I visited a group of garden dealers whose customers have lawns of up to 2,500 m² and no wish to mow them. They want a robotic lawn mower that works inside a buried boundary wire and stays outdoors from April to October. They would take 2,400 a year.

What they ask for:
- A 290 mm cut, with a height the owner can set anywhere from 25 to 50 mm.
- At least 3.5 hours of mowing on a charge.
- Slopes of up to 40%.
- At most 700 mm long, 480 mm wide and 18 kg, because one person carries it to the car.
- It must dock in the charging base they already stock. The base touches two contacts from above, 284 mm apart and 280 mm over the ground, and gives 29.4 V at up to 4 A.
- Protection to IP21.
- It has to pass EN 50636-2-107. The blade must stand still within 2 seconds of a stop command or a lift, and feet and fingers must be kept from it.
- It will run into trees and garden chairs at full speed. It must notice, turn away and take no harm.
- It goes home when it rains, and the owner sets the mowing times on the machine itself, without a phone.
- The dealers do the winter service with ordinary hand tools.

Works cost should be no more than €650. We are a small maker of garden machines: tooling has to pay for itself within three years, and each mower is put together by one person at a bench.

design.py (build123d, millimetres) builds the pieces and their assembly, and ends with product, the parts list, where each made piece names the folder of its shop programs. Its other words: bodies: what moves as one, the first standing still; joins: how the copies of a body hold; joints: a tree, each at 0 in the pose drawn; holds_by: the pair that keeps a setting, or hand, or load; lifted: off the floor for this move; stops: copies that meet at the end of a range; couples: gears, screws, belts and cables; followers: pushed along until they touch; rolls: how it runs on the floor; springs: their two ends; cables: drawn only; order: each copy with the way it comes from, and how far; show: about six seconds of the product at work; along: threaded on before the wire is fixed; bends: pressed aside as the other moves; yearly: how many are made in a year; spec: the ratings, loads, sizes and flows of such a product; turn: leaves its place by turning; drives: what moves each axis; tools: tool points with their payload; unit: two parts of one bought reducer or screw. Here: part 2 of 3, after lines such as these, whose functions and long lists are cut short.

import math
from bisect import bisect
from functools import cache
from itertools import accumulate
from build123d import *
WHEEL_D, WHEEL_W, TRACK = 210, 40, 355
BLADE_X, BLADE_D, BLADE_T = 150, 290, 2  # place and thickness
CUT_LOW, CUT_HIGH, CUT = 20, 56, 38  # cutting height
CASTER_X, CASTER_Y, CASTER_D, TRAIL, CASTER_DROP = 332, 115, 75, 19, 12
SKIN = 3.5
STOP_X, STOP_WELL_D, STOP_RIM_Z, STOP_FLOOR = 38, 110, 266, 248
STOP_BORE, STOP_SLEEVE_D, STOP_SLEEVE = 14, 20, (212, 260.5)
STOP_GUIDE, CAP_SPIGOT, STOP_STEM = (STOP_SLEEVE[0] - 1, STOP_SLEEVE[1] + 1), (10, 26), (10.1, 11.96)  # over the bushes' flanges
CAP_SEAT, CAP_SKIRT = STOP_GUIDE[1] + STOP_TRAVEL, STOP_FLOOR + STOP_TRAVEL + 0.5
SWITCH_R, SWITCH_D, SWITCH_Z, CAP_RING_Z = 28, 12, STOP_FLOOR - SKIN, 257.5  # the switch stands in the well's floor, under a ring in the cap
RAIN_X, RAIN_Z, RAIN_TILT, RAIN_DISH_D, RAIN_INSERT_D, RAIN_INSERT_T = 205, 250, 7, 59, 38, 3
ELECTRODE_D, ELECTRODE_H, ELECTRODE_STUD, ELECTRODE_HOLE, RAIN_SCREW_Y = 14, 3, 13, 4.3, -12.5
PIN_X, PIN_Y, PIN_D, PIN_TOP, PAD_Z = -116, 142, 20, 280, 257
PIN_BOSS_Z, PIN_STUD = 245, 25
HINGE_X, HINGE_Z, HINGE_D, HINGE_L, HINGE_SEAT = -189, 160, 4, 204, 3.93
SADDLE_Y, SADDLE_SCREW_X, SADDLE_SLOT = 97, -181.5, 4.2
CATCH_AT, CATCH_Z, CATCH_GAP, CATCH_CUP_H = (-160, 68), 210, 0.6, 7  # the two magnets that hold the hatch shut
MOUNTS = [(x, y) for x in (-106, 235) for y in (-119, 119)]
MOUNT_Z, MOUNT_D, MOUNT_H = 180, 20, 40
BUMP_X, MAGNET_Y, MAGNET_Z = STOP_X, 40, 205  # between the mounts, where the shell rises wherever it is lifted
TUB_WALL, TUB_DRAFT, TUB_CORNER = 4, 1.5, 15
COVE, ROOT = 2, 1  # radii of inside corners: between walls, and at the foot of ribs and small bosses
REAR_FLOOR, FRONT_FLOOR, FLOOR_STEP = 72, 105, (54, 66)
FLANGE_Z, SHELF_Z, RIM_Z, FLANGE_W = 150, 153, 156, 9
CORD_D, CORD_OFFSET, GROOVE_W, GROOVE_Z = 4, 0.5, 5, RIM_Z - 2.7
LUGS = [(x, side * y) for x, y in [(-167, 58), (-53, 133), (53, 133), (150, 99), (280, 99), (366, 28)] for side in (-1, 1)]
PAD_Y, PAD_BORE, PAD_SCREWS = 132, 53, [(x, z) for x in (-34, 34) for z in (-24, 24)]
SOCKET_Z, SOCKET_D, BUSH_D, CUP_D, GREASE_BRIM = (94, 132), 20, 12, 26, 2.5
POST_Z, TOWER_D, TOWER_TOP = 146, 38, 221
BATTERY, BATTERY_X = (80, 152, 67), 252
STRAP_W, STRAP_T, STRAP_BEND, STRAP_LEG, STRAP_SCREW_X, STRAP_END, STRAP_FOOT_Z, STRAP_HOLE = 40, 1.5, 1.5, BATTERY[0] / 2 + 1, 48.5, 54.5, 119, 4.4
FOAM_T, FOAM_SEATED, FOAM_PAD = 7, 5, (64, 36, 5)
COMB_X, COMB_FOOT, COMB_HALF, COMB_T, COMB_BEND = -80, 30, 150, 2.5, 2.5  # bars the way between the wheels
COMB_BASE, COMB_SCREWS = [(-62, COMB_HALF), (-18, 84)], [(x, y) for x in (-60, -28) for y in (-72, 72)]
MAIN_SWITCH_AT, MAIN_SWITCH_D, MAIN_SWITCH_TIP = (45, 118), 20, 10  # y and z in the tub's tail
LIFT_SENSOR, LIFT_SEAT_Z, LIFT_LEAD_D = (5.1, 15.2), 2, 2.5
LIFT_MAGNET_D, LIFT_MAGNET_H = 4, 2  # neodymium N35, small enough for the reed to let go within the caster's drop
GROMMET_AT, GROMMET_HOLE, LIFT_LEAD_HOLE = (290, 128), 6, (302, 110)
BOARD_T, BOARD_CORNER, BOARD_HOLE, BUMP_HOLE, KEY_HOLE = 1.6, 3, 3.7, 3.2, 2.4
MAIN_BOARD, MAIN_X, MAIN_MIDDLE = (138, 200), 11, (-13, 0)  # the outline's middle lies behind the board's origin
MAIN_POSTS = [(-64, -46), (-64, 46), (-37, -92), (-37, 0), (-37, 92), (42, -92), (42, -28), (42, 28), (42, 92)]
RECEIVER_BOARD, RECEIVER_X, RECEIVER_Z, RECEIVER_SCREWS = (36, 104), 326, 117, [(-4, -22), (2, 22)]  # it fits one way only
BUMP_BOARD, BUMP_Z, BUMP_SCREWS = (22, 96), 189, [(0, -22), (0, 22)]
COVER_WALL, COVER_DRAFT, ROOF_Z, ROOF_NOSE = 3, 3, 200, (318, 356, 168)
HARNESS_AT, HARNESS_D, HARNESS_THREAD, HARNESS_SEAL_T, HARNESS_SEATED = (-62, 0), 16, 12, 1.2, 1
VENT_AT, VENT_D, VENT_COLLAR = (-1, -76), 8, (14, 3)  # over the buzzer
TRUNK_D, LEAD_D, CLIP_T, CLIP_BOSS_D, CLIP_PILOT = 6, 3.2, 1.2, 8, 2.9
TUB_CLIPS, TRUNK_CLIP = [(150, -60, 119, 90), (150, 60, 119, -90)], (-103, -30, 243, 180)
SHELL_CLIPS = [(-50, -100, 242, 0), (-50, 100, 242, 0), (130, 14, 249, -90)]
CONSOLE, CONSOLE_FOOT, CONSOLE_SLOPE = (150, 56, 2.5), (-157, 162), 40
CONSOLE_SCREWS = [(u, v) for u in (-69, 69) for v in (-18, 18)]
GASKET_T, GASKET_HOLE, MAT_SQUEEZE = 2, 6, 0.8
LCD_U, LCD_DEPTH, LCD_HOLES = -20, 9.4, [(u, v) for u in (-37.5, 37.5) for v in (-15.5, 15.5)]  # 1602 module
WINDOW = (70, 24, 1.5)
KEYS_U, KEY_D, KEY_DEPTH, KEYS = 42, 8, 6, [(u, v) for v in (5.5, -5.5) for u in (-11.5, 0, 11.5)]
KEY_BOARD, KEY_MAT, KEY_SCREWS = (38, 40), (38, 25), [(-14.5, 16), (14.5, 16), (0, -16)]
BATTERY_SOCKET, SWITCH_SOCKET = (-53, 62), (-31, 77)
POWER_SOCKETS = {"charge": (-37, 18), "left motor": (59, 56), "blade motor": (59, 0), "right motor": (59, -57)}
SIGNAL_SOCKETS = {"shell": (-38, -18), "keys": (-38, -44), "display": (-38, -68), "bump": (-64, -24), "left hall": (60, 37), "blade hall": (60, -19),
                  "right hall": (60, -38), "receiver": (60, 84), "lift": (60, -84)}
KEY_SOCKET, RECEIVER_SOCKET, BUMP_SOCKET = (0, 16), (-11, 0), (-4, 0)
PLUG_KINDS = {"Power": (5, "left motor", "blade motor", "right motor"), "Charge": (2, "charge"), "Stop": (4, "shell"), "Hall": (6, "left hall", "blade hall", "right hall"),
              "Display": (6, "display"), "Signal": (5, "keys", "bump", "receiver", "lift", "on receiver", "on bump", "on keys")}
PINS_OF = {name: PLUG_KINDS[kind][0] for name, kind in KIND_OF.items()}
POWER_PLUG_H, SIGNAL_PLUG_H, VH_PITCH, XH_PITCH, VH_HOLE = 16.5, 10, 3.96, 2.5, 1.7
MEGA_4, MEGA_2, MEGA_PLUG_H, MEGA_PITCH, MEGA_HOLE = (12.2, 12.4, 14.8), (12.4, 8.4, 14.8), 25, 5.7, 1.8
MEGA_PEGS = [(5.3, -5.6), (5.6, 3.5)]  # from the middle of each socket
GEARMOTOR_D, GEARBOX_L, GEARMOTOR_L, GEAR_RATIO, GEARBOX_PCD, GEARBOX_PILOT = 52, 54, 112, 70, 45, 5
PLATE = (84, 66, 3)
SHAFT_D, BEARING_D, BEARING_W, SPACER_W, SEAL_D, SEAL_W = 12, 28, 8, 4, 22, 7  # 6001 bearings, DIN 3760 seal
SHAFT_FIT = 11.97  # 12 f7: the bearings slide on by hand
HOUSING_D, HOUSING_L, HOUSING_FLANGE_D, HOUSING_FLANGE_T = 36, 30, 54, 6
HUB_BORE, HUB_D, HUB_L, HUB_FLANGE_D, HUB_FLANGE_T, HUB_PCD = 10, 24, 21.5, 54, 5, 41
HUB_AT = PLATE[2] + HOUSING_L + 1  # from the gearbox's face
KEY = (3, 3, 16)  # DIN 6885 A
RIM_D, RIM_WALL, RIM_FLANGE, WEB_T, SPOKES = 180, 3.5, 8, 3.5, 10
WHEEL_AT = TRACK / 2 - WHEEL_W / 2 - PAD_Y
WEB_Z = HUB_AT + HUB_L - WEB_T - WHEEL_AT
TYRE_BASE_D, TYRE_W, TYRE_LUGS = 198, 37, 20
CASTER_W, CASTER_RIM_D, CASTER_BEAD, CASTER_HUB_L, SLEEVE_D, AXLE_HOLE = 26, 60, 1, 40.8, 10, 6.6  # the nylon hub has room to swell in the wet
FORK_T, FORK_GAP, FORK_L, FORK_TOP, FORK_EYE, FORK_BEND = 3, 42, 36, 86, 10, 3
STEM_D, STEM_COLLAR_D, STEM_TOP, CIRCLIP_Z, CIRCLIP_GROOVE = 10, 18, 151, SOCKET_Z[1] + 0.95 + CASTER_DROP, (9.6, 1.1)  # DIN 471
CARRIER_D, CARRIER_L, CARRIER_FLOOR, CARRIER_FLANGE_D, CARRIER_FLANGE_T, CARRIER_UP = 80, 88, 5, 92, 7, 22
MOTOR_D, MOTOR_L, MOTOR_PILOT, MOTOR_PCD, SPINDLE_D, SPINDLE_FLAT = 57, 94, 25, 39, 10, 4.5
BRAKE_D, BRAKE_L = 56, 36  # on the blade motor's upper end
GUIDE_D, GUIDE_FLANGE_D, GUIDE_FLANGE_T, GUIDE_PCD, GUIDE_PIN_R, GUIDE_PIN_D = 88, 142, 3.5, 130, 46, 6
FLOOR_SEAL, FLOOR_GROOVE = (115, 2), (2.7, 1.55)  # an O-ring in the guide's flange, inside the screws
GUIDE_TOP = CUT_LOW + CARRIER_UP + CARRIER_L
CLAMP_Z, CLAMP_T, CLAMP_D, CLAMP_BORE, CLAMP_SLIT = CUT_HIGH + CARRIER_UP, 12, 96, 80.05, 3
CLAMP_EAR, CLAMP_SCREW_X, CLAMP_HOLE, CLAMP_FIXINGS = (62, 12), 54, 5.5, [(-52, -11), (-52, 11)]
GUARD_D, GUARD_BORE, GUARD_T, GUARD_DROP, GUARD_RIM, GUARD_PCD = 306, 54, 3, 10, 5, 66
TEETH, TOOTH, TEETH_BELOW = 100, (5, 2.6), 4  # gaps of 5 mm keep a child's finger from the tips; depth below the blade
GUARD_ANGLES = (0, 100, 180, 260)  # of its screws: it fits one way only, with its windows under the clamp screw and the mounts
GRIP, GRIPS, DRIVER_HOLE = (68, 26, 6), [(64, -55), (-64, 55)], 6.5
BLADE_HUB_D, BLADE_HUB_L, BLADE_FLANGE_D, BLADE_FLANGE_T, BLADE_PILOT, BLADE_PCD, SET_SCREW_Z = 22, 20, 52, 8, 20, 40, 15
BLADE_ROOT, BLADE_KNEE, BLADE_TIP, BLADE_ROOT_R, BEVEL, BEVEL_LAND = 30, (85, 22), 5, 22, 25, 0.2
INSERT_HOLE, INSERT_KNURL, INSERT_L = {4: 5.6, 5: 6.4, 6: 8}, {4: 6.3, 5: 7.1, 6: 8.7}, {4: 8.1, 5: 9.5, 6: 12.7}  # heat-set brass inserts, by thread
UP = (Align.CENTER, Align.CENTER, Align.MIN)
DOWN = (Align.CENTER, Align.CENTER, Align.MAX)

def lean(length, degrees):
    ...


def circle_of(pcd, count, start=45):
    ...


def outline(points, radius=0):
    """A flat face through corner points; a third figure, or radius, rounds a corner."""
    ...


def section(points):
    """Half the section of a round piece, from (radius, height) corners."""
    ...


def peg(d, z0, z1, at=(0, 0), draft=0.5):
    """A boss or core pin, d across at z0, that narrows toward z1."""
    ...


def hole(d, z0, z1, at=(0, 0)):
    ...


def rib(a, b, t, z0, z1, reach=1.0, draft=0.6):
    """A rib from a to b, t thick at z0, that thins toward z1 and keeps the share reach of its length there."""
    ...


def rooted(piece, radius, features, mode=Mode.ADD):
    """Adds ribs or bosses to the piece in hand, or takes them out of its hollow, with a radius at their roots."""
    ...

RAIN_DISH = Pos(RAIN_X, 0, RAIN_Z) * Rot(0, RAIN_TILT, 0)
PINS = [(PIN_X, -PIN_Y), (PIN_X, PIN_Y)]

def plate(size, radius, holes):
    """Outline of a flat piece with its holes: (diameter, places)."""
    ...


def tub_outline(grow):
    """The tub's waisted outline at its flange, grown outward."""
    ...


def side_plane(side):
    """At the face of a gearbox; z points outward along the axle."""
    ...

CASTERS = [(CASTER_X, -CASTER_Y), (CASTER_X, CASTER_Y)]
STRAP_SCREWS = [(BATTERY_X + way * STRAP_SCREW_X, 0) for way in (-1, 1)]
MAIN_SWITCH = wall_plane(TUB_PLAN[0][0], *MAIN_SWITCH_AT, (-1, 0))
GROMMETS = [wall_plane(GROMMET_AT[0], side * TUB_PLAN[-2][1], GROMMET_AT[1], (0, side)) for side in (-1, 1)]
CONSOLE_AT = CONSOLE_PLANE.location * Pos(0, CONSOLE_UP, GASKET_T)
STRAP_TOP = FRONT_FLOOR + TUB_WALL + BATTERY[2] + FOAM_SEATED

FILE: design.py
def make_battery_strap():
    t, inner, outer, foot = STRAP_T, STRAP_BEND, STRAP_BEND + STRAP_T, STRAP_FOOT_Z
    under = [(STRAP_LEG, STRAP_TOP, inner), (STRAP_LEG, foot, outer), (STRAP_END, foot)]
    side = under + [(STRAP_END, foot + t), (STRAP_LEG + t, foot + t, inner), (STRAP_LEG + t, STRAP_TOP + t, outer)]
    with BuildPart() as strap:
        extrude(section(side + [(-p[0], *p[1:]) for p in side[::-1]]), STRAP_W / 2, both=True)
        add([hole(STRAP_HOLE, foot, foot + t, (way * STRAP_SCREW_X, 0)) for way in (-1, 1)], mode=Mode.SUBTRACT)
    return strap.part


def make_battery_pad():
    with BuildPart() as pad:
        extrude(plate(FOAM_PAD, FOAM_PAD[2], []), FOAM_T)
    return pad.part


def board(size, *holes, middle=(0, 0)):
    with BuildPart() as bare:
        extrude(Pos(*middle) * plate(size, BOARD_CORNER, []), BOARD_T)
        add([hole(d, 0, BOARD_T, at) for d, places in holes for at in places], mode=Mode.SUBTRACT)
    return bare.part


def make_main_board():
    pins = [(x - MAIN_X, y + (k - (PINS_OF[name] - 1) / 2) * VH_PITCH) for name, (x, y) in POWER_SOCKETS.items() for k in range(PINS_OF[name])]
    heavy = [(x - MAIN_X + u * MEGA_PITCH, y + v * MEGA_PITCH) for (x, y), rows in ((BATTERY_SOCKET, (-0.5, 0.5)), (SWITCH_SOCKET, (0,))) for u in (-0.5, 0.5) for v in rows]
    heavy += [(x - MAIN_X + u, y + v) for (x, y), (u, v) in zip((BATTERY_SOCKET, SWITCH_SOCKET), MEGA_PEGS)]
    return board(MAIN_BOARD, (BOARD_HOLE, [(x - MAIN_X, y) for x, y in MAIN_POSTS]), (VH_HOLE, pins), (MEGA_HOLE, heavy), middle=MAIN_MIDDLE)


def make_receiver_board():
    return board(RECEIVER_BOARD, (BOARD_HOLE, RECEIVER_SCREWS))


def make_bump_board():
    return board(BUMP_BOARD, (BUMP_HOLE, BUMP_SCREWS))


def make_key_board():
    return board(KEY_BOARD, (KEY_HOLE, KEY_SCREWS))


# ================================================================ drive wheels
def make_motor_plate():
    with BuildPart() as mount:
        extrude(plate(PLATE, 8, [(BEARING_D + 0.2, [(0, 0)]), (4.5, circle_of(GEARBOX_PCD, 4)), (5.5, PAD_SCREWS)]), PLATE[2])
    return mount.part


BEARING_AT = GEARBOX_PILOT + 0.3  # clear of the gearbox's pilot, so that the housing seats on the plate
BEARING_SEAT = BEARING_AT - PLATE[2] + 2 * BEARING_W + SPACER_W


def make_bearing_housing():
    bore, seal, barrel, flange = BEARING_D / 2, SEAL_D / 2, HOUSING_D / 2, HOUSING_FLANGE_D / 2
    with BuildPart() as housing:
        revolve(section([(bore + 0.5, 0), (flange - 0.5, 0), (flange, 0.5), (flange, HOUSING_FLANGE_T - 0.5), (flange - 0.5, HOUSING_FLANGE_T), (barrel, HOUSING_FLANGE_T, 0.4),
                         (barrel, HOUSING_L - 1), (barrel - 1, HOUSING_L), (seal + 0.5, HOUSING_L), (seal, HOUSING_L - 0.5), (seal, BEARING_SEAT), (bore, BEARING_SEAT), (bore, 0.5)]), Axis.Z)
        add([hole(4.5, 0, HOUSING_FLANGE_T, at) for at in circle_of(GEARBOX_PCD, 4)], mode=Mode.SUBTRACT)
    return housing.part


SPACER_D, SPACER_BORE = BEARING_D - 0.2, 23


def make_bearing_spacer():
    with BuildPart() as spacer:
        Cylinder(SPACER_D / 2, SPACER_W, align=UP)
        Cylinder(SPACER_BORE / 2, SPACER_W, align=UP, mode=Mode.SUBTRACT)
    return spacer.part


HUB_SEAT, KEYWAY_TO = HUB_L - WEB_T, HUB_BORE / 2 + 1.4


def make_wheel_hub():
    bore, boss, flange, back = HUB_BORE / 2, HUB_D / 2, HUB_FLANGE_D / 2, HUB_SEAT - HUB_FLANGE_T
    with BuildPart() as hub:
        revolve(section([(bore + 0.3, 0), (boss - 0.5, 0), (boss, 0.5), (boss, back, 0.4), (flange - 0.5, back), (flange, back + 0.5), (flange, HUB_SEAT - 0.5), (flange - 0.5, HUB_SEAT),
                         (boss, HUB_SEAT), (boss, HUB_L - 0.5), (boss - 0.5, HUB_L), (bore, HUB_L), (bore, 0.3)]), Axis.Z)
        with Locations((KEYWAY_TO / 2, 0)):
            Box(KEYWAY_TO, KEY[0], HUB_L, align=UP, mode=Mode.SUBTRACT)
        add([hole(5, back, HUB_SEAT, at) for at in circle_of(HUB_PCD, 4)], mode=Mode.SUBTRACT)  # M5
    return hub.part


def rim_keys(grow):
    """The ribs on the rim that drive the tyre."""
    return [Rot(0, 0, 360 * k / SPOKES) * rib((RIM_D / 2 - 2, 0), (RIM_D / 2 + 2 + grow, 0), 3.4 + 2 * grow, TYRE_W, 0) for k in range(SPOKES)]


def make_wheel_disc():
    r, inner, face = RIM_D / 2, RIM_D / 2 - RIM_WALL, WEB_Z + WEB_T
    with BuildPart() as disc:  # the flange tapers, to clear the shell when that floats sideways
        revolve(section([(HUB_D / 2 + 0.15, WEB_Z), (inner - 0.3, WEB_Z, 1.5), (inner + 0.2, 0), (r - lean(TYRE_W, 0.6), 0), (r, TYRE_W), (r + RIM_FLANGE, TYRE_W),
                         (r + RIM_FLANGE - 0.03, WHEEL_W - 1.5, 0.8), (r, WHEEL_W), (inner + 0.8, WHEEL_W), (inner, WHEEL_W - 0.8), (inner - 0.4, face, 1.5), (HUB_D / 2 + 0.05, face)]), Axis.Z)
        add(peg(HUB_FLANGE_D + 8, WEB_Z, 8, draft=1) - peg(HUB_FLANGE_D + 2, 8, WEB_Z, draft=1))
        add(rim_keys(0))
        with PolarLocations(0, SPOKES):
            add(rib((HUB_FLANGE_D / 2 + 2, 0), (inner + 1.5, 0), 2.4, WEB_Z + 1, 10))
            add(rib((inner + 1, 0), (HUB_FLANGE_D / 2 + 8, 0), 2.4, face - 1, WHEEL_W - 1, 0.6))
        add([hole(5.5, WEB_Z, face, at) for at in circle_of(HUB_PCD, 4)], mode=Mode.SUBTRACT)
    return disc.part


def make_tyre():
    base, top, middle = TYRE_BASE_D / 2, WHEEL_D / 2, TYRE_W / 2
    with BuildPart() as tyre:
        revolve(section([(RIM_D / 2 - lean(TYRE_W, 0.6), 0), (base - 1, 0, 1.5), (base, middle), (base - 1, TYRE_W, 1.5), (RIM_D / 2, TYRE_W)]), Axis.Z)
        for edge, start in ((1, -90), (TYRE_W - 1, -90 + 180 / TYRE_LUGS)):  # two staggered rows of lugs
            levels = [Wire.make_polygon([(base - 3, -7 + less, z), (top - drop, -3.5 + less, z), (top - drop, 3.5 - less, z), (base - 3, 7 - less, z)])
                      for z, less, drop in ((middle, 0, 0), (0.3 * middle + 0.7 * edge, 0.5, 0.5), (edge, 0.7, 4))]
            with PolarLocations(0, TYRE_LUGS, start):
                add(Solid.make_loft(levels, ruled=True))
        add(rim_keys(0.05), mode=Mode.SUBTRACT)
    return tyre.part


# ================================================================ casters
def fork_cheek():
    """One leg of the fork below its bend, as (x, z) about the stem's axis."""
    top, axle = FORK_TOP - FORK_T - FORK_BEND, CASTER_D / 2
    with BuildSketch() as cheek:
        with BuildLine():
            back, fore = Vector(-FORK_L / 2, top - 8), Vector(FORK_L / 2, top - 8)
            eye = [Vector(-TRAIL, axle) + Vector(FORK_EYE, 0).rotate(Axis.Z, a) for a in (157, 240, 315)]
            Polyline(eye[2], fore, (FORK_L / 2, top), (-FORK_L / 2, top), back, eye[0])
            ThreePointArc(*eye)
        make_face()
        with Locations((-TRAIL, axle)):
            Circle(AXLE_HOLE / 2, mode=Mode.SUBTRACT)
    return cheek.sketch


def make_caster_fork():
    inner, outer, low = FORK_GAP / 2, FORK_GAP / 2 + FORK_T, FORK_TOP - FORK_T - FORK_BEND
    with BuildPart() as fork:
        with BuildSketch(Plane.YZ):
            add(outline([(-outer, low - 1), (outer, low - 1), (outer, FORK_TOP, FORK_BEND + FORK_T), (-outer, FORK_TOP, FORK_BEND + FORK_T)]))
            add(outline([(-inner, low - 1), (inner, low - 1), (inner, FORK_TOP - FORK_T, FORK_BEND), (-inner, FORK_TOP - FORK_T, FORK_BEND)]), mode=Mode.SUBTRACT)
        extrude(amount=FORK_L / 2, both=True)
        for y in (-inner, outer):
            extrude(Plane.XZ.offset(-y) * fork_cheek(), FORK_T, (0, -1, 0))
        add(hole(STEM_D + 0.2, low, FORK_TOP), mode=Mode.SUBTRACT)
    return fork.part


STEM_SHANK, STEM_SHOULDER, STEM_POCKET = STEM_D - 0.04, SOCKET_Z[0] - 1, LIFT_MAGNET_D + 0.1


def make_caster_stem():
    r, collar, groove, foot = STEM_SHANK / 2, STEM_COLLAR_D / 2, CIRCLIP_GROOVE[0] / 2, FORK_TOP - FORK_T
    with BuildPart() as stem:
        revolve(section([(0, foot), (STEM_D / 2, foot), (STEM_D / 2, FORK_TOP), (collar, FORK_TOP), (collar, STEM_SHOULDER - 0.5), (collar - 0.5, STEM_SHOULDER), (r, STEM_SHOULDER),
                         (r, CIRCLIP_Z), (groove, CIRCLIP_Z), (groove, CIRCLIP_Z + CIRCLIP_GROOVE[1]), (r, CIRCLIP_Z + CIRCLIP_GROOVE[1]), (r, STEM_TOP - 0.8), (r - 0.8, STEM_TOP),
                         (STEM_POCKET / 2, STEM_TOP), (STEM_POCKET / 2, STEM_TOP - LIFT_MAGNET_H), (0, STEM_TOP - LIFT_MAGNET_H - lean(STEM_POCKET / 2, 31))]), Axis.Z)
    return stem.part


SLEEVE_OD, SLEEVE_BORE = SLEEVE_D - 0.2, 6.2


def make_caster_sleeve():
    with BuildPart() as sleeve:
        Cylinder(SLEEVE_OD / 2, FORK_GAP, align=UP)
        chamfer(sleeve.edges().filter_by(GeomType.CIRCLE).sort_by(Axis.Z)[-1], 0.4)
        Cylinder(SLEEVE_BORE / 2, FORK_GAP, align=UP, mode=Mode.SUBTRACT)
    return sleeve.part


def make_caster_wheel():
    r, hub, rim = CASTER_RIM_D / 2, CASTER_HUB_L / 2, CASTER_W / 2
    half = [(SLEEVE_D / 2 + 0.2, hub), (7.8, hub), (8.1, 1.5, 1), (r - 3.2, 1.5, 1), (r - 2.9, rim), (r - 0.15, rim), (r, 2.5), (r + CASTER_BEAD - 0.1, 1)]
    with BuildPart() as wheel:
        revolve(section([(SLEEVE_D / 2, 0), *half, (r + CASTER_BEAD, 0), *((p[0], -p[1], *p[2:]) for p in half[::-1])]), Axis.Z)
        with PolarLocations(0, 6):
            add([rib((7, 0), (r - 2, 0), 2, way, way * (rim - 2)) for way in (-1, 1)])
    return wheel.part


def make_caster_tyre():
    r, seat, half = CASTER_D / 2, CASTER_RIM_D / 2 - 0.8, CASTER_W / 2
    with BuildPart() as tyre:  # smaller than the rim, whose bead bites into it
        with BuildSketch(Plane.XZ) as tread:
            with BuildLine():
                ThreePointArc((r - 3.5, -half), (r, 0), (r - 3.5, half))
                Polyline((r - 3.5, half), (seat + 0.15, half), (seat, 0), (seat + 0.15, -half), (r - 3.5, -half))
            make_face()
            fillet(tread.vertices().group_by(Axis.X)[-1], 3)
        revolve(axis=Axis.Z)
    return tyre.part


def make_grease_cap():
    r, grip, top = CUP_D / 2, LIFT_SENSOR[0] / 2 - 0.15, LIFT_SEAT_Z + 11
    with BuildPart() as cap:  # its blind socket grips the lift sensor, over the magnet in the stem
        revolve(section([(0, 0), (r - 2.5, 0), (r - 2.4, -6), (r - 0.5, -6), (r + 0.3, -4.5), (r + 0.35, 0), (r + GREASE_BRIM, 0), (r + GREASE_BRIM - 0.03, 2, 1),
                         (grip + 2.6, 2, 1), (grip + 2.3, top), (grip + 0.6, top), (grip + 0.1, top - 0.8), (grip, LIFT_SEAT_Z), (0, LIFT_SEAT_Z)]), Axis.Z)
    return cap.part


# ================================================================ cutting unit
GUARD_SCREWS = [circle_of(GUARD_PCD, 1, angle)[0] for angle in GUARD_ANGLES]


def carrier_room():
    """The inside of the cup, less the bosses for the guard's screws."""
    with BuildPart() as room:
        revolve(section([(0, CARRIER_FLOOR), (CARRIER_D / 2 - 4.2, CARRIER_FLOOR, 1.5), (CARRIER_D / 2 - 2, CARRIER_L + CARRIER_FLANGE_T + 1), (0, CARRIER_L + CARRIER_FLANGE_T + 1)]), Axis.Z)
        add([peg(8.4, CARRIER_FLOOR - 1, CARRIER_FLOOR + 8, at, 2) for at in GUARD_SCREWS], mode=Mode.SUBTRACT)
    return room.part


def carrier_notch():
    """In the flange, for the pin that keeps the cup from turning."""
    return peg(GUIDE_PIN_D + 0.9, CARRIER_L + CARRIER_FLANGE_T + 1, CARRIER_L - 1, (0, GUIDE_PIN_R), 1.5)


def make_motor_carrier():
    r, flange, top = CARRIER_D / 2, CARRIER_FLANGE_D / 2, CARRIER_L + CARRIER_FLANGE_T
    with BuildPart() as carrier:
        revolve(section([(MOTOR_PILOT / 2, 0), (r - 1, 0), (r, 1), (r, CARRIER_L), (flange, CARRIER_L), (flange, top - 0.5), (flange - 0.5, top), (MOTOR_PILOT / 2, top)]), Axis.Z)
        add([carrier_room(), carrier_notch()], mode=Mode.SUBTRACT)
        add([hole(4, 0, CARRIER_FLOOR + 9, at) for at in GUARD_SCREWS], mode=Mode.SUBTRACT)  # M4
        with Locations(Plane.XY.rotated((180, 0, 0))):
            with Locations(*circle_of(MOTOR_PCD, 4)):
                CounterSinkHole(2.25, 4.5, CARRIER_FLOOR + 1, 90)
    return carrier.part


GUIDE_FOOT, GUIDE_FACE = CLAMP_Z + CLAMP_T, FRONT_FLOOR
GUIDE_SEAT = GUIDE_FACE - GUIDE_FLANGE_T


def make_guide():
    bore, r, flange, pin = CARRIER_D / 2 + 0.12, GUIDE_D / 2, GUIDE_FLANGE_D / 2, (0, GUIDE_PIN_R)
    seal, (width, depth) = sum(FLOOR_SEAL), FLOOR_GROOVE
    with BuildPart() as guide:
        revolve(section([(0, GUIDE_FOOT), (r, GUIDE_FOOT), (r + 0.2, GUIDE_SEAT, COVE), (flange - 0.04, GUIDE_SEAT), (flange, GUIDE_FACE), (r, GUIDE_FACE, COVE), (r - 0.3, GUIDE_TOP), (0, GUIDE_TOP)]), Axis.Z)
        rooted(guide, ROOT, [peg(12, GUIDE_FACE - 1, GUIDE_TOP, pin, 1)] + [peg(13.5, GUIDE_SEAT + 1, GUIDE_FOOT, at, 1) for at in CLAMP_FIXINGS])
        # the bore, with a lead-in above and the wiper's rebate below
        revolve(section([(0, GUIDE_FOOT), (bore + 2.05, GUIDE_FOOT), (bore + 2.05, GUIDE_FOOT + 3), (bore + 0.11, GUIDE_FOOT + 3), (bore, GUIDE_FACE), (bore + 0.24, GUIDE_TOP - 0.6),
                         (bore + 0.8, GUIDE_TOP), (0, GUIDE_TOP)]), Axis.Z, mode=Mode.SUBTRACT)
        add([hole(4.6, GUIDE_SEAT, GUIDE_FACE, at) for at in circle_of(GUIDE_PCD, 4)] + [peg(INSERT_HOLE[5], GUIDE_FOOT, GUIDE_FOOT + INSERT_L[5] + 1, at) for at in CLAMP_FIXINGS], mode=Mode.SUBTRACT)
        add(peg(seal + width, GUIDE_FACE, GUIDE_FACE - depth, draft=2) - peg(seal - width + 2 * lean(depth, 2), GUIDE_FACE - depth, GUIDE_FACE, draft=2), mode=Mode.SUBTRACT)
        add([peg(GUIDE_PIN_D + 0.25, GUIDE_TOP, GUIDE_TOP - 12, pin), peg(3.4, GUIDE_TOP - 12, GUIDE_FACE, pin)], mode=Mode.SUBTRACT)
    return guide.part


def clamp_outline(bore):
    with BuildSketch() as flat:
        Circle(CLAMP_D / 2)
        add(outline([(30, -CLAMP_EAR[1]), (CLAMP_EAR[0], -CLAMP_EAR[1], 2), (*CLAMP_EAR, 2), (30, CLAMP_EAR[1])]))
        add(outline([(-30, 20), (-61, 20, 9), (-61, -20, 9), (-30, -20)]))
        Circle(bore / 2, mode=Mode.SUBTRACT)
    return flat.sketch


def make_clamp_ring():
    screw = Plane((CLAMP_SCREW_X, 0, CLAMP_T / 2), z_dir=(0, 1, 0))
    with BuildPart() as ring:
        extrude(clamp_outline(CLAMP_BORE), CLAMP_T)
        with Locations(*CLAMP_FIXINGS):
            Hole(CLAMP_HOLE / 2)
        Box(CLAMP_EAR[0], CLAMP_SLIT, CLAMP_T, align=(Align.MIN, Align.CENTER, Align.MIN), mode=Mode.SUBTRACT)
        add([screw * hole(6.6, 0, -CLAMP_EAR[1]), screw * hole(6, 0, CLAMP_EAR[1])], mode=Mode.SUBTRACT)  # M6
    return ring.part


def guard_openings(grow=0):
    """Two windows for thumb and finger, to slide the unit along its axis; a hex key swings through the front one on the clamp screw. Two holes for the key to the front mounts' screws."""
    with BuildSketch(Plane.XY.offset(-GUARD_DROP)) as openings:
        with Locations(*GRIPS):
            RectangleRounded(GRIP[0] + 2 * grow, GRIP[1] + 2 * grow, GRIP[2] + grow)
        with Locations(*((x - BLADE_X, y) for x, y in MOUNTS[2:])):
            Circle(DRIVER_HOLE / 2 + grow)
    return openings.sketch


def make_guard():
    r, hub, low, foot = GUARD_D / 2, CARRIER_D / 2 + 3, -GUARD_DROP, -GUARD_DROP - GUARD_RIM
    tooth_r = r - TOOTH[1] / 2 - 0.15
    with BuildPart() as guard:
        revolve(section([(GUARD_BORE / 2, 0), (hub, 0, 1), (hub + 9, low, 3), (r - 0.1, low, 3), (r, foot), (r - 2.9, foot), (r - 3, low - GUARD_T),
                         (hub + 7.6, low - GUARD_T, 5), (hub - 1.4, -GUARD_T), (GUARD_BORE / 2, -GUARD_T)]), Axis.Z)
        with PolarLocations(0, 8, 22.5):
            add(rib((hub + 12, 0), (r - 1.5, 0), 1.8, low - 1, foot + 0.2))
        # a comb all round the tips; seen along a tip's path its teeth overlap
        with PolarLocations(0, TEETH):
            add(rib((tooth_r, -TOOTH[0] / 2), (tooth_r, TOOTH[0] / 2), TOOTH[1], foot, -CARRIER_UP - TEETH_BELOW, draft=1))
        add([hole(4.5, 0, -GUARD_T, at) for at in GUARD_SCREWS], mode=Mode.SUBTRACT)
        extrude(guard_openings(), -GUARD_T, mode=Mode.SUBTRACT)
    return guard.part


def make_blade_hub():
    bore, boss, flange, pilot, back = SPINDLE_D / 2, BLADE_HUB_D / 2, BLADE_FLANGE_D / 2, BLADE_PILOT / 2 - 0.05, BLADE_T + BLADE_FLANGE_T
    with BuildPart() as hub:  # the flange's coned rim slings off water and clippings
        revolve(section([(bore, 0), (pilot - 0.5, 0), (pilot, 0.5), (pilot, BLADE_T), (flange - 0.5, BLADE_T), (flange, BLADE_T + 0.5), (flange, back - 2), (flange - 2, back),
                         (boss, back, 0.4), (boss, BLADE_HUB_L - 0.5), (boss - 0.5, BLADE_HUB_L), (bore + 0.3, BLADE_HUB_L), (bore, BLADE_HUB_L - 0.3)]), Axis.Z)
        add([hole(5, BLADE_T, back, at) for at in circle_of(BLADE_PCD, 4)], mode=Mode.SUBTRACT)  # M5
        add(Solid.make_cylinder(2.5, boss, Plane((0, 0, SET_SCREW_Z), z_dir=(1, 0, 0))), mode=Mode.SUBTRACT)  # M5
    return hub.part


BLADE_POINT = (math.sqrt((BLADE_D / 2) ** 2 - BLADE_TIP ** 2), BLADE_TIP)
quarter = lambda p, k: tuple(Vector(*p[:2]).rotate(Axis.Z, 90 * k))[:2] + tuple(p[2:])


def blade_outline(pilot=BLADE_PILOT):
    arm = [(BLADE_KNEE[0], -BLADE_KNEE[1]), (BLADE_POINT[0], -BLADE_TIP), BLADE_POINT, BLADE_KNEE, (BLADE_ROOT, BLADE_ROOT, BLADE_ROOT_R)]
    with BuildSketch() as star:
        add(outline([quarter(p, k) for k in range(4) for p in arm]))
        Circle(pilot / 2, mode=Mode.SUBTRACT)
        with Locations(*circle_of(BLADE_PCD, 4)):
            Circle(2.75, mode=Mode.SUBTRACT)
    return star.sketch


def cutting_edges():
    """Both edges of each point, drawn on to where the bevel runs out; the steel lies to the left."""
    knee, tip = Vector(*BLADE_KNEE), Vector(*BLADE_POINT)
    a, b = tip + (tip - knee) * 0.1, knee - (tip - knee) * 0.55
    return [[quarter(p, k) for p in edge] for k in range(4) for edge in ([(a.X, a.Y), (b.X, b.Y)], [(b.X, -b.Y), (a.X, -a.Y)])]


def make_blade():
    run = 3 / math.tan(math.radians(BEVEL))
    with BuildPart() as blade:
        extrude(blade_outline(), BLADE_T)
        for a, b in cutting_edges():
            along = Vector(*b) - Vector(*a)
            end = Plane((*a, BEVEL_LAND), x_dir=Vector(-along.Y, along.X), z_dir=along)
            extrude(end * outline([(-0.2, -lean(0.2, BEVEL)), (run, 3), (-0.2, 3)]), along.length, along.normalized(), mode=Mode.SUBTRACT)
    return blade.part


# ================================================================ bought parts
def turned(points):
    with BuildPart() as piece:
        revolve(section(points), Axis.Z)
    return piece.part


def make_tube(bore, d, length):
    return turned([(bore / 2, 0), (d / 2, 0), (d / 2, length), (bore / 2, length)])


def make_screw(name):
    """A screw by its standard's name; the head bears on z = 0 and the shank points down."""
    kind, size = name.split()
    d, length = map(float, size.lstrip("M").split("x"))
    r, point = d / 2, 0.8 * d if kind == "TAPPING" else 0.1 * d
    shank = [(0, -length), (0.2 * r if kind == "TAPPING" else 0.76 * r, -length), (r, point - length)]
    head, top, key = {
        "ISO4762": ([(r, 0), (0.75 * d + 0.5, 0), (0.75 * d + 0.5, 0.9 * d), (0.65 * d + 0.5, d)], d, d - 1),
        "ISO7380": ([(r, 0), (0.95 * d, 0), (0.95 * d, 0.1 * d), (0.75 * d, 0.38 * d), (0.4 * d, 0.55 * d)], 0.55 * d, 0.6 * d),
        "ISO10642": ([(r, -0.62 * d), (1.12 * d, 0)], 0, 0.62 * d),
        "ISO4026": ([(r, 0)], 0, 0.5 * d),
        "ISO7045": ([(r, 0), (0.93 * d, 0), (0.93 * d, 0.4 * d), (0.55 * d, 0.8 * d)], 0.8 * d, 0.5 * d),
        "TAPPING": ([(r, 0), (0.95 * d, 0), (0.95 * d, 0.48 * d), (0.63 * d, 0.83 * d)], 0.83 * d, 0.55 * d),
    }[kind]
    with BuildPart() as screw:
        revolve(section([*shank, *head, (0, top)]), Axis.Z)
        with BuildSketch(Plane.XY.offset(top)):
            RegularPolygon(key / 2, 6, major_radius=False)
        extrude(amount=-0.45 * d, mode=Mode.SUBTRACT)
    return screw.part


def make_nut(d, flats, height, collar=0):
    with BuildPart() as nut:
        with BuildSketch():
            RegularPolygon(flats / 2, 6, major_radius=False)
        extrude(amount=height)
        if collar:
            Cylinder(0.45 * flats, height + collar, align=UP)
        Hole(d / 2)
    return nut.part


def make_rounded_pin(d, length, edge):
    return turned([(0, 0), (d / 2 - edge, 0), (d / 2, edge), (d / 2, length - edge), (d / 2 - edge, length), (0, length)])


def make_o_ring(bore, cord):
    with BuildPart() as ring:
        Torus((bore + cord) / 2, cord / 2)
    return ring.part


def make_sealing_cord():
    path = tub_outline(CORD_OFFSET).outer_wire()
    with BuildPart() as cord:
        sweep(Face(Wire.make_circle(CORD_D / 2, Plane(path @ 0, z_dir=path % 0))), path)
    return cord.part


def make_shaft_seal():
    r, out = SHAFT_FIT / 2, SEAL_D / 2
    return turned([(r, 0), (out, 0), (out, SEAL_W - 0.7), (out - 0.4, SEAL_W), (out - 1.4, SEAL_W), (out - 1.4, 2), (r + 2.1, 2), (r + 2.3, SEAL_W - 0.5), (r + 1.4, SEAL_W - 0.5), (r, 5), (r + 1.2, 1.6), (r, 0.7)])


def make_flanged_bush(d, length):
    r, out, flange = d / 2 + 0.01, d / 2 + 1.01, d / 2 + 4
    return turned([(r, 1 - length), (out - 0.45, 1 - length), (out, 1.8 - length), (out, 0), (flange, 0), (flange, 1), (r + 0.3, 1), (r, 0.7)])


def make_circlip():
    inner = CIRCLIP_GROOVE[0] / 2
    with BuildPart() as ring:
        with BuildSketch():
            with Locations((0, 0.36)):
                Circle(inner + 1.44)
            with Locations((-2.7, -2.9), (2.7, -2.9)):
                Rectangle(3, 8, align=(Align.CENTER, Align.MAX))
            Circle(inner + 3.3, mode=Mode.INTERSECT)
            Circle(inner, mode=Mode.SUBTRACT)
            Rectangle(2.4, 12, align=(Align.CENTER, Align.MAX), mode=Mode.SUBTRACT)
            with Locations((-2.7, -6), (2.7, -6)):
                Circle(0.75, mode=Mode.SUBTRACT)
        extrude(amount=1)
    return ring.part


TERMINAL_T, TERMINAL_L = 0.75, 18


def make_ring_terminal(stud):
    with BuildPart() as terminal:
        with BuildSketch():
            Circle(stud * 0.8 + 1)
            Rectangle(11, 2.8, align=(Align.MIN, Align.CENTER))
            Circle(stud / 2 + 0.2, mode=Mode.SUBTRACT)
        extrude(amount=TERMINAL_T)
        with BuildSketch(Plane.YZ.offset(10)):
            with Locations((0, 1.8)):
                Circle(1.8)
        extrude(amount=TERMINAL_L - 10)
    return terminal.part


def make_gearmotor_case():
    r, pilot, joint = GEARMOTOR_D / 2, BEARING_D / 2 - 0.03, -GEARBOX_L
    with BuildPart() as case:
        revolve(section([(6.05, GEARBOX_PILOT - 1), (12, GEARBOX_PILOT - 1), (12, GEARBOX_PILOT), (pilot, GEARBOX_PILOT), (pilot, 0), (r, 0), (r, joint + 1), (r - 1, joint), (r - 1, joint - 4), (r, joint - 5),
                         (r, 10 - GEARMOTOR_L), (r - 1, 9 - GEARMOTOR_L), (r - 1, -GEARMOTOR_L, 2), (0, -GEARMOTOR_L), (0, 3 - GEARMOTOR_L), (2.55, 3 - GEARMOTOR_L), (2.55, 10 - GEARMOTOR_L),
                         (12.5, 10 - GEARMOTOR_L), (12.5, joint - 6), (2.55, joint - 6), (2.55, joint + 3), (19, joint + 3), (19, -13), (6.05, -13)]), Axis.Z)
        add([hole(4, 0, -10, at) for at in circle_of(GEARBOX_PCD, 4)], mode=Mode.SUBTRACT)
    return case.part


def make_gearmotor_rotor():
    return turned([(0, 3.2 - GEARMOTOR_L), (2.5, 3.2 - GEARMOTOR_L), (2.5, 10.2 - GEARMOTOR_L), (12, 10.2 - GEARMOTOR_L), (12, -GEARBOX_L - 6.2), (2.5, -GEARBOX_L - 6.2), (2.5, 4 - GEARBOX_L), (4, 4 - GEARBOX_L), (4, 12 - GEARBOX_L), (0, 12 - GEARBOX_L)])


KEY_AT = Pos(KEYWAY_TO - 0.2 - KEY[1], 0, HUB_AT + HUB_L / 2) * Rot(0, 90, 0)


def make_key():
    with BuildPart() as key:
        with BuildSketch():
            SlotOverall(KEY[2], KEY[0])
        extrude(amount=KEY[1])
    return key.part


def make_gearmotor_shaft():
    r, seat, end = SHAFT_FIT / 2, HUB_BORE / 2 - 0.01, HUB_AT + HUB_L - 0.5
    with BuildPart() as shaft:
        revolve(section([(0, 12.2 - GEARBOX_L), (4.2, 12.2 - GEARBOX_L), (4.2, 4 - GEARBOX_L), (18, 4 - GEARBOX_L), (18, -13.2), (r, -13.2), (r, HUB_AT - 0.3), (r - 0.3, HUB_AT), (seat, HUB_AT), (seat, end - 0.5), (seat - 0.5, end), (2, end), (2, end - 14), (0, end - 14)]), Axis.Z)
        add(KEY_AT * make_key(), mode=Mode.SUBTRACT)
    return shaft.part


def make_blade_motor():
    r, pilot, shaft, brake, end = MOTOR_D / 2, MOTOR_PILOT / 2 - 0.03, SPINDLE_D / 2 + 1.05, BRAKE_D / 2, MOTOR_L + BRAKE_L
    with BuildPart() as motor:
        revolve(section([(shaft, -2), (pilot, -2), (pilot, 0), (r, 0, 1), (r, 14), (r - 0.5, 14.5), (r - 0.5, MOTOR_L - 20.5), (r, MOTOR_L - 20), (r, MOTOR_L), (brake, MOTOR_L), (brake, end, 2), (0, end), (0, end - 6),
                         (shaft, end - 6), (shaft, MOTOR_L - 18), (14, MOTOR_L - 18), (14, 12), (shaft, 12)]), Axis.Z)
        add([hole(4, 0, 9, at) for at in circle_of(MOTOR_PCD, 4)], mode=Mode.SUBTRACT)
    return motor.part


def make_blade_rotor():
    r, journal, shoulder, end = SPINDLE_D / 2 - 0.01, SPINDLE_D / 2 + 1, BLADE_HUB_L - CARRIER_UP - CARRIER_FLOOR, 0.5 - CARRIER_UP - CARRIER_FLOOR
    with BuildPart() as rotor:
        revolve(section([(2, end), (r - 0.3, end), (r, end + 0.3), (r, shoulder), (journal, shoulder), (journal, 12.2), (13.5, 12.2), (13.5, MOTOR_L - 18.2), (journal, MOTOR_L - 18.2), (journal, MOTOR_L + BRAKE_L - 6.2),
                         (0, MOTOR_L + BRAKE_L - 6.2), (0, end + 11), (2, end + 11)]), Axis.Z)
        with Locations((SPINDLE_FLAT, 0, end)):
            Box(2, SPINDLE_D, BLADE_HUB_L - 2, align=(Align.MIN, Align.CENTER, Align.MIN), mode=Mode.SUBTRACT)
    return rotor.part


def make_battery():
    with BuildPart() as pack:
        Box(*BATTERY, align=UP)
        fillet(pack.edges(), 5)
    return pack.part


def make_mount_foot():
    return turned([(3, 0), (MOUNT_D / 2, 0), (MOUNT_D / 2, 2), (5, 2), (5, 8), (0, 8), (0, 7), (3, 7)])

def make_mount_rubber():
    r, top = MOUNT_D / 2, MOUNT_H - 2
    with BuildPart() as rubber:
        with BuildSketch(Plane.XZ):
            with BuildLine():
                ThreePointArc((r, 2), (r - 1, MOUNT_H / 2), (r, top))
                Polyline((r, top), (3, top), (3, top - 1.5), (5, top - 1.5), (5, top - 3), (0, top - 3), (0, 8), (5, 8), (5, 2), (r, 2))
            make_face()
        revolve(axis=Axis.Z)
    return rubber.part


def make_mount_head():
    r, low = MOUNT_D / 2, MOUNT_H - 2
    return turned([(0, low - 3), (5, low - 3), (5, low - 1.5), (3, low - 1.5), (3, low), (r, low), (r, MOUNT_H), (3, MOUNT_H), (3, MOUNT_H + 9.5), (2.5, MOUNT_H + 10), (0, MOUNT_H + 10)])


CAP_WASHER_T, PLUNGER_TOP = 1.2, CAP_RING_Z - SWITCH_Z


def make_stop_switch():
    return turned([(0, -11), (8, -11, 1), (8, 0), (SWITCH_D / 2, 0), (SWITCH_D / 2, 7.5), (3.05, 7.5), (3.05, -8), (0, -8)])


def make_stop_plunger():
    return turned([(0, -3), (3, -3), (3, PLUNGER_TOP, 0.8), (0, PLUNGER_TOP)])


ROCKER_R, MAIN_SWITCH_TABS, MAIN_SWITCH_L = 7.8, [(0, -3.5), (0, 3.5)], 26


def make_main_switch():
    r = MAIN_SWITCH_D / 2
    with BuildPart() as body:
        revolve(section([(0, -18), (r - 0.6, -18), (r, -17.4), (r, 0), (r + 2.5, 0), (r + 2.5, 2.2, 1), (0, 2.2)]), Axis.Z)
        Sphere(ROCKER_R + 0.2, mode=Mode.SUBTRACT)
        with Locations(Plane.XY.offset(-18)):
            with Locations(*MAIN_SWITCH_TABS):
                Box(6.3, 0.8, MAIN_SWITCH_L - 18, align=DOWN)
    return body.part


def make_main_rocker():
    r = ROCKER_R
    with BuildPart() as rocker:
        with Locations(Rot(MAIN_SWITCH_TIP, 0, 0)):
            Sphere(r)
            with Locations((0, 0, -r / 2)):
                Box(2 * r, 2 * r, r, align=DOWN, mode=Mode.SUBTRACT)
            for side, align in ((1, Align.MIN), (-1, Align.MAX)):
                with Locations(Pos(0, 0, 2) * Rot(side * MAIN_SWITCH_TIP, 0, 0)):
                    Box(3 * r, 3 * r, 2 * r, align=(Align.CENTER, align, Align.MIN), mode=Mode.SUBTRACT)
    return rocker.part


def make_grommet():
    bore, neck, brim = LIFT_LEAD_D / 2, GROMMET_HOLE / 2 + 0.35, GROMMET_HOLE / 2 + 1.5
    return turned([(bore, 1.5), (brim, 1.5, 0.6), (brim, 0), (neck, 0), (neck, -TUB_WALL), (neck + 0.4, -TUB_WALL), (neck - 0.8, -TUB_WALL - 1.5), (bore, -TUB_WALL - 1.5)])


def make_insert(d):
    r, length = INSERT_HOLE[d] / 2 + 0.02, INSERT_L[d]
    return turned([(d / 2, 0), (r, 0), (r - lean(length, 0.5), -length), (d / 2, -length)])


def make_harness_socket():
    r, mate = HARNESS_D / 2, HARNESS_THREAD / 2
    return turned([(0, -19), (3.5, -19), (3.5, -15), (r, -15), (r, 0), (10, 0), (10, 4), (mate, 4), (mate, -5), (0, -5)])


HARNESS_OUT = (29, 21.5)


def make_harness_plug():
    with BuildPart() as plug:
        revolve(section([(0, -4.5), (HARNESS_THREAD / 2, -4.5), (HARNESS_THREAD / 2, 4), (10, 4), (10, 9.5), (9.5, 9.5), (9.5, HARNESS_OUT[1] + 9.5, 3), (0, HARNESS_OUT[1] + 9.5)]), Axis.Z)
        add(Solid.make_cylinder(8.7, HARNESS_OUT[0], Plane((0, 0, HARNESS_OUT[1]), z_dir=(1, 0, 0))))
    return plug.part


def clip_axis(d):
    """Where a P-clip holds its cable: beside the screw, and above the seat."""
    return -d / 2 - 8, d / 2 + CLIP_T


def make_p_clip(d):
    x, z = clip_axis(d)
    with BuildPart() as band:
        with BuildSketch(Plane.XZ):
            add(outline([(x, 0), (5, 0), (5, 2 * CLIP_T), (x, 2 * CLIP_T)]))
            with Locations((x, z)):
                Circle(z)
                Circle(d / 2, mode=Mode.SUBTRACT)
        extrude(amount=5, both=True)
        Hole(2.2)
    return band.part


def plug_nose(size, height, grip=0.0):
    """The keyed part of a plug that goes into its socket."""
    with BuildPart() as nose:
        with Locations((0, 0, 2)):
            Box(size[0] - 1.6, size[1] - 1.6 + grip, height - 2, align=UP)
        with Locations((size[0] / 2 - 0.4, 0, 3)):
            Box(0.8, 3, height - 3, align=UP)
    return nose.part


def make_socket(size):
    with BuildPart() as socket:
        Box(*size, align=UP)
        add(plug_nose(size, size[2]), mode=Mode.SUBTRACT)
    return socket.part


def make_plug(size, height):
    with BuildPart() as plug:
        add(plug_nose(size, size[2], 0.06))
        with Locations((0, 0, size[2])):
            Box(size[0], size[1], height - size[2], align=UP)
    return plug.part


def make_display():
    with BuildPart() as module:
        extrude(plate((80, 36), 0.5, [(2.5, LCD_HOLES)]), -BOARD_T)
        Box(71.3, 24.3, 7.6, align=UP)
        with Locations((0, 0, 7.6)):
            Box(64.5, 16, 0.5, align=DOWN, mode=Mode.SUBTRACT)
        with Locations((-12, 6, -BOARD_T)):
            Box(42, 19, 8.9, align=DOWN)  # I2C backpack
    return module.part


# ================================================================ where each copy sits: right side first, then left
SIDES = (-1, 1)
FLIP = Rot(180, 0, 0)
DRIVES = [side_plane(side).location for side in SIDES]
SWIVELS = [Pos(*at) for at in CASTERS]
AXLES = [place * Pos(-TRAIL, 0, CASTER_D / 2) * Rot(-90 * side, 0, 0) for place, side in zip(SWIVELS, SIDES)]
BLADE_AT, CARRIER_AT, GUIDE_AT, STOP_AT = Pos(BLADE_X, 0, CUT), Pos(BLADE_X, 0, CUT + CARRIER_UP), Pos(BLADE_X, 0), Pos(STOP_X, 0)
MAIN_TOP, BUMP_AT, RECEIVER_AT = POST_Z + BOARD_T, Pos(BUMP_X, 0, BUMP_Z) * FLIP, Pos(RECEIVER_X, 0, RECEIVER_Z)
KEYS_AT, LCD_AT = CONSOLE_AT * Pos(KEYS_U, 0, -KEY_DEPTH - BOARD_T), CONSOLE_AT * Pos(LCD_U, 0, -LCD_DEPTH)
HARNESS, MAIN_SWITCH_SEAT, STOP_SWITCH_AT = Pos(*HARNESS_AT, ROOF_Z + HARNESS_SEATED), MAIN_SWITCH * Pos(0, 0, HARNESS_SEATED), Pos(STOP_X - SWITCH_R, 0, SWITCH_Z)
BATTERY_PLUG, SWITCH_PLUG = Pos(*BATTERY_SOCKET, MAIN_TOP), Pos(*SWITCH_SOCKET, MAIN_TOP)
POWER_AT = {name: Pos(*at, MAIN_TOP) for name, at in POWER_SOCKETS.items()}
SIGNAL_AT = {name: Pos(*at, MAIN_TOP) for name, at in SIGNAL_SOCKETS.items()} | {
    "on receiver": RECEIVER_AT * Pos(*RECEIVER_SOCKET, BOARD_T), "on bump": BUMP_AT * Pos(*BUMP_SOCKET, BOARD_T), "on keys": KEYS_AT * Pos(*KEY_SOCKET) * FLIP * Rot(0, 0, 90)}
PIN_LUGS = [Pos(*at, PIN_BOSS_Z - 4.6) * Rot(0, 0, -15 * side) * FLIP for at, side in zip(PINS, SIDES)]
RAIN_LUGS = [RAIN_DISH * Pos(0, y, -SKIN) * Rot(0, 0, 180) * FLIP for y in (0, RAIN_SCREW_Y)]
clip_at = lambda x, y, z, turn: Pos(x, y, z) * Rot(0, 0, turn)
TUB_CLIPS_AT, TRUNK_AT, SHELL_CLIPS_AT = [clip_at(*c) for c in TUB_CLIPS], clip_at(*TRUNK_CLIP) * FLIP, [clip_at(*c) * FLIP for c in SHELL_CLIPS]
SADDLES = [Pos(SADDLE_SCREW_X, side * SADDLE_Y, HINGE_Z - SADDLE_SLOT / 2) * FLIP for side in SIDES]


def on(places, z=0, spots=((0, 0),), turn=Location()):
    """Places at height z and at each spot, in each of the given frames."""
    return [place * Pos(x, y, z) * turn for place in (places if isinstance(places, list) else [places]) for x, y in spots]


HOME = Location()
PLACES = {
    "Chassis": [HOME], "Cover": [HOME], "Shell": [HOME], "Hatch": [HOME],
    "Sealing cord": on(HOME, GROOVE_Z + CORD_D / 2), "Cover washer": on(HOME, RIM_Z + COVER_WALL, LUGS), "Cover screw": on(HOME, RIM_Z + COVER_WALL + 1, LUGS),
    "Tail comb": [HOME], "Comb screw": on(HOME, REAR_FLOOR - COMB_T, COMB_SCREWS, FLIP),
    # drive modules and wheels
    "Plate insert": on(DRIVES, 0, PAD_SCREWS), "Plate seal": on(DRIVES, -0.5), "Motor plate": DRIVES, "Plate screw": on(DRIVES, PLATE[2], PAD_SCREWS),
    "Gearmotor": DRIVES, "Gearmotor rotor": DRIVES, "Gearmotor shaft": DRIVES, "Bearing housing": on(DRIVES, PLATE[2]),
    "Housing screw": on(DRIVES, PLATE[2] + HOUSING_FLANGE_T, circle_of(GEARBOX_PCD, 4)),
    "Bearing outer ring": (BEARINGS := [place * Pos(0, 0, BEARING_AT + z) for place in DRIVES for z in (0, BEARING_W + SPACER_W)]), "Bearing inner ring": BEARINGS,
    "Bearing spacer": on(DRIVES, BEARING_AT + BEARING_W), "Shaft seal": on(DRIVES, PLATE[2] + HOUSING_L, turn=FLIP), "Wheel key": on(DRIVES, turn=KEY_AT),
    "Wheel hub": on(DRIVES, HUB_AT), "Wheel disc": on(DRIVES, WHEEL_AT), "Tyre": on(DRIVES, WHEEL_AT),
    "Disc washer": on(DRIVES, HUB_AT + HUB_L, circle_of(HUB_PCD, 4)), "Disc screw": on(DRIVES, HUB_AT + HUB_L + 1, circle_of(HUB_PCD, 4)),
    "Wheel washer": on(DRIVES, HUB_AT + HUB_L), "Wheel screw": on(DRIVES, HUB_AT + HUB_L + CAP_WASHER_T),
    # casters
    "Caster bush": on(SWIVELS, SOCKET_Z[1]) + on(SWIVELS, SOCKET_Z[0], turn=FLIP), "Caster fork": SWIVELS, "Caster stem": SWIVELS, "Circlip": on(SWIVELS, CIRCLIP_Z + 0.05),
    "Caster wheel": AXLES, "Caster tyre": AXLES, "Caster sleeve": on(AXLES, -FORK_GAP / 2), "Caster bolt": on(AXLES, FORK_GAP / 2 + FORK_T),
    "Caster nut": on(AXLES, -FORK_GAP / 2 - FORK_T, turn=FLIP), "Grease cap": on(SWIVELS, SHELF_Z),
    "Lift magnet": on(SWIVELS, STEM_TOP - LIFT_MAGNET_H), "Lift sensor": on(SWIVELS, SHELF_Z + LIFT_SEAT_Z), "Grommet": GROMMETS,
    # cutting unit
    "Floor seal": on(GUIDE_AT, GUIDE_FACE - FLOOR_GROOVE[1] + 1),
    "Guide": [GUIDE_AT], "Guide screw": on(GUIDE_AT, GUIDE_SEAT, circle_of(GUIDE_PCD, 4), FLIP), "Guide pin": on(GUIDE_AT, GUIDE_TOP - 12, [(0, GUIDE_PIN_R)]),
    "Guide insert": on(GUIDE_AT, GUIDE_FOOT, CLAMP_FIXINGS, FLIP), "Wiper ring": on(GUIDE_AT, GUIDE_FOOT + 1.5), "Clamp ring": on(GUIDE_AT, CLAMP_Z),
    "Ring screw": on(GUIDE_AT, CLAMP_Z, CLAMP_FIXINGS, FLIP), "Clamp screw": on(GUIDE_AT, CLAMP_Z + CLAMP_T / 2, [(CLAMP_SCREW_X, -CLAMP_EAR[1])], Rot(90, 0, 0)),
    "Motor carrier": [CARRIER_AT], "Blade motor": on(CARRIER_AT, CARRIER_FLOOR), "Blade rotor": on(CARRIER_AT, CARRIER_FLOOR), "Motor screw": on(CARRIER_AT, 0, circle_of(MOTOR_PCD, 4), FLIP),
    "Guard": [CARRIER_AT], "Guard screw": on(CARRIER_AT, -GUARD_T, GUARD_SCREWS, FLIP),
    "Blade hub": [BLADE_AT], "Set screw": on(BLADE_AT, SET_SCREW_Z, [(SPINDLE_FLAT + 8, 0)], Rot(0, 90, 0)), "Hub washer": on(BLADE_AT, turn=FLIP), "Hub screw": on(BLADE_AT, -CAP_WASHER_T, turn=FLIP),
    "Blade": [BLADE_AT], "Blade screw": on(BLADE_AT, 0, circle_of(BLADE_PCD, 4), FLIP),
    # battery, boards and console
    "Battery": [Pos(BATTERY_X, 0, FRONT_FLOOR + TUB_WALL)], "Battery pad": [Pos(BATTERY_X, 0, STRAP_TOP - FOAM_T)], "Battery strap": [Pos(BATTERY_X, 0)],
    "Battery socket": [BATTERY_PLUG], "Battery plug": [BATTERY_PLUG], "Switch socket": [SWITCH_PLUG], "Switch plug": [SWITCH_PLUG],
    "Main switch seal": [MAIN_SWITCH], "Main switch": [MAIN_SWITCH_SEAT], "Main rocker": [MAIN_SWITCH_SEAT], "Main switch nut": on(MAIN_SWITCH, -TUB_WALL, turn=FLIP),
    "Strap screw": on(HOME, STRAP_FOOT_Z + STRAP_T, STRAP_SCREWS), "Main board": [Pos(MAIN_X, 0, POST_Z)], "Main board screw": on(HOME, MAIN_TOP, MAIN_POSTS),
    "Receiver board": [RECEIVER_AT], "Receiver screw": on(RECEIVER_AT, BOARD_T, RECEIVER_SCREWS), "Bump board": [BUMP_AT], "Bump board screw": on(BUMP_AT, BOARD_T, BUMP_SCREWS),
    **{f"{kind} {part}": [(POWER_AT | SIGNAL_AT)[name] for name in leads] for kind, (pins, *leads) in PLUG_KINDS.items() for part in ("socket", "plug")},
    "Console": [CONSOLE_AT], "Window": on(CONSOLE_AT, -WINDOW[2], [(LCD_U, 0)]), "Display": [LCD_AT], "Key mat": on(CONSOLE_AT, 0, [(KEYS_U, 0)]), "Key board": [KEYS_AT],
    "Panel screw": on(LCD_AT, -BOARD_T, LCD_HOLES, FLIP) + on(KEYS_AT, 0, KEY_SCREWS, FLIP),
    "Console gasket": on(CONSOLE_AT, -GASKET_T), "Console washer": on(CONSOLE_AT, CONSOLE[2], CONSOLE_SCREWS), "Console screw": on(CONSOLE_AT, CONSOLE[2] + 0.5, CONSOLE_SCREWS),
    "Console nut": on(CONSOLE_AT, -GASKET_T - COVER_WALL, CONSOLE_SCREWS, FLIP),
    "Vent membrane": on(HOME, ROOF_Z + VENT_COLLAR[1], [VENT_AT]), "Tub clip": TUB_CLIPS_AT, "Tub clip screw": on(TUB_CLIPS_AT, 2 * CLIP_T),
    "Harness seal": on(HARNESS, -HARNESS_SEATED), "Harness socket": [HARNESS], "Harness nut": on(HARNESS, -HARNESS_SEATED - COVER_WALL, turn=FLIP), "Harness plug": [HARNESS],
    # what the shell carries
    "Mount foot": (FEET := on(HOME, MOUNT_Z, MOUNTS)), "Mount rubber": FEET, "Mount head": FEET, "Mount insert": on(FEET, MOUNT_H, turn=FLIP),
    "Mount washer": on(FEET, -4, turn=FLIP), "Mount screw": on(FEET, -5.5, turn=FLIP), "Magnet": on(HOME, MAGNET_Z, [(BUMP_X, side * MAGNET_Y) for side in SIDES]),
    "Charging pin": on(HOME, PAD_Z, PINS), "Pin washer": on(HOME, PIN_BOSS_Z, PINS, FLIP), "Pin nut": on(PIN_LUGS, -3), "Pin terminal": PIN_LUGS, "Pin lock nut": on(PIN_LUGS, TERMINAL_T),
    "Rain insert": [RAIN_DISH], "Rain electrode": on(RAIN_DISH, RAIN_INSERT_T), "Electrode terminal": RAIN_LUGS[:1], "Electrode nut": on(RAIN_LUGS[0], TERMINAL_T),
    "Rain screw": on(RAIN_DISH, RAIN_INSERT_T, [(0, RAIN_SCREW_Y)]), "Rain terminal": RAIN_LUGS[1:], "Rain nut": on(RAIN_LUGS[1], TERMINAL_T),
    "Stop cap": [STOP_AT], "Stop spring": on(STOP_AT, STOP_FLOOR), "Cap washer": on(STOP_AT, STOP_GUIDE[0], turn=FLIP), "Cap screw": on(STOP_AT, STOP_GUIDE[0] - CAP_WASHER_T, turn=FLIP),
    "Stop stem": on(STOP_AT, CAP_SEAT, turn=FLIP), "Stop bush": on(STOP_AT, STOP_SLEEVE[1]) + on(STOP_AT, STOP_SLEEVE[0], turn=FLIP),
    "Stop switch": [STOP_SWITCH_AT], "Stop plunger": [STOP_SWITCH_AT], "Switch nut": on(STOP_SWITCH_AT, SKIN),
    "Catch magnet": on(HOME, CATCH_Z - CATCH_GAP, [CATCH_AT], FLIP), "Hatch magnet": on(HOME, CATCH_Z, [CATCH_AT]),
    "Trunk clip": [TRUNK_AT], "Shell clip": SHELL_CLIPS_AT, "Shell clip screw": on([TRUNK_AT, *SHELL_CLIPS_AT], 2 * CLIP_T),
    "Hinge rod": [Pos(HINGE_X, 0, HINGE_Z) * Rot(90, 0, 0)], "Hinge insert": SADDLES, "Hinge washer": SADDLES, "Hinge screw": on(SADDLES, CAP_WASHER_T),
}

thread = lambda male, d, pitch, z0, z1, at=(0, 0): {"male": male, "d": d, "pitch": pitch, "from": [*at, z0], "to": [*at, z1]}
GREEN, BLACK, STEEL = "#088a6c plastic", "#1e1f21 plastic", "stainless steel"
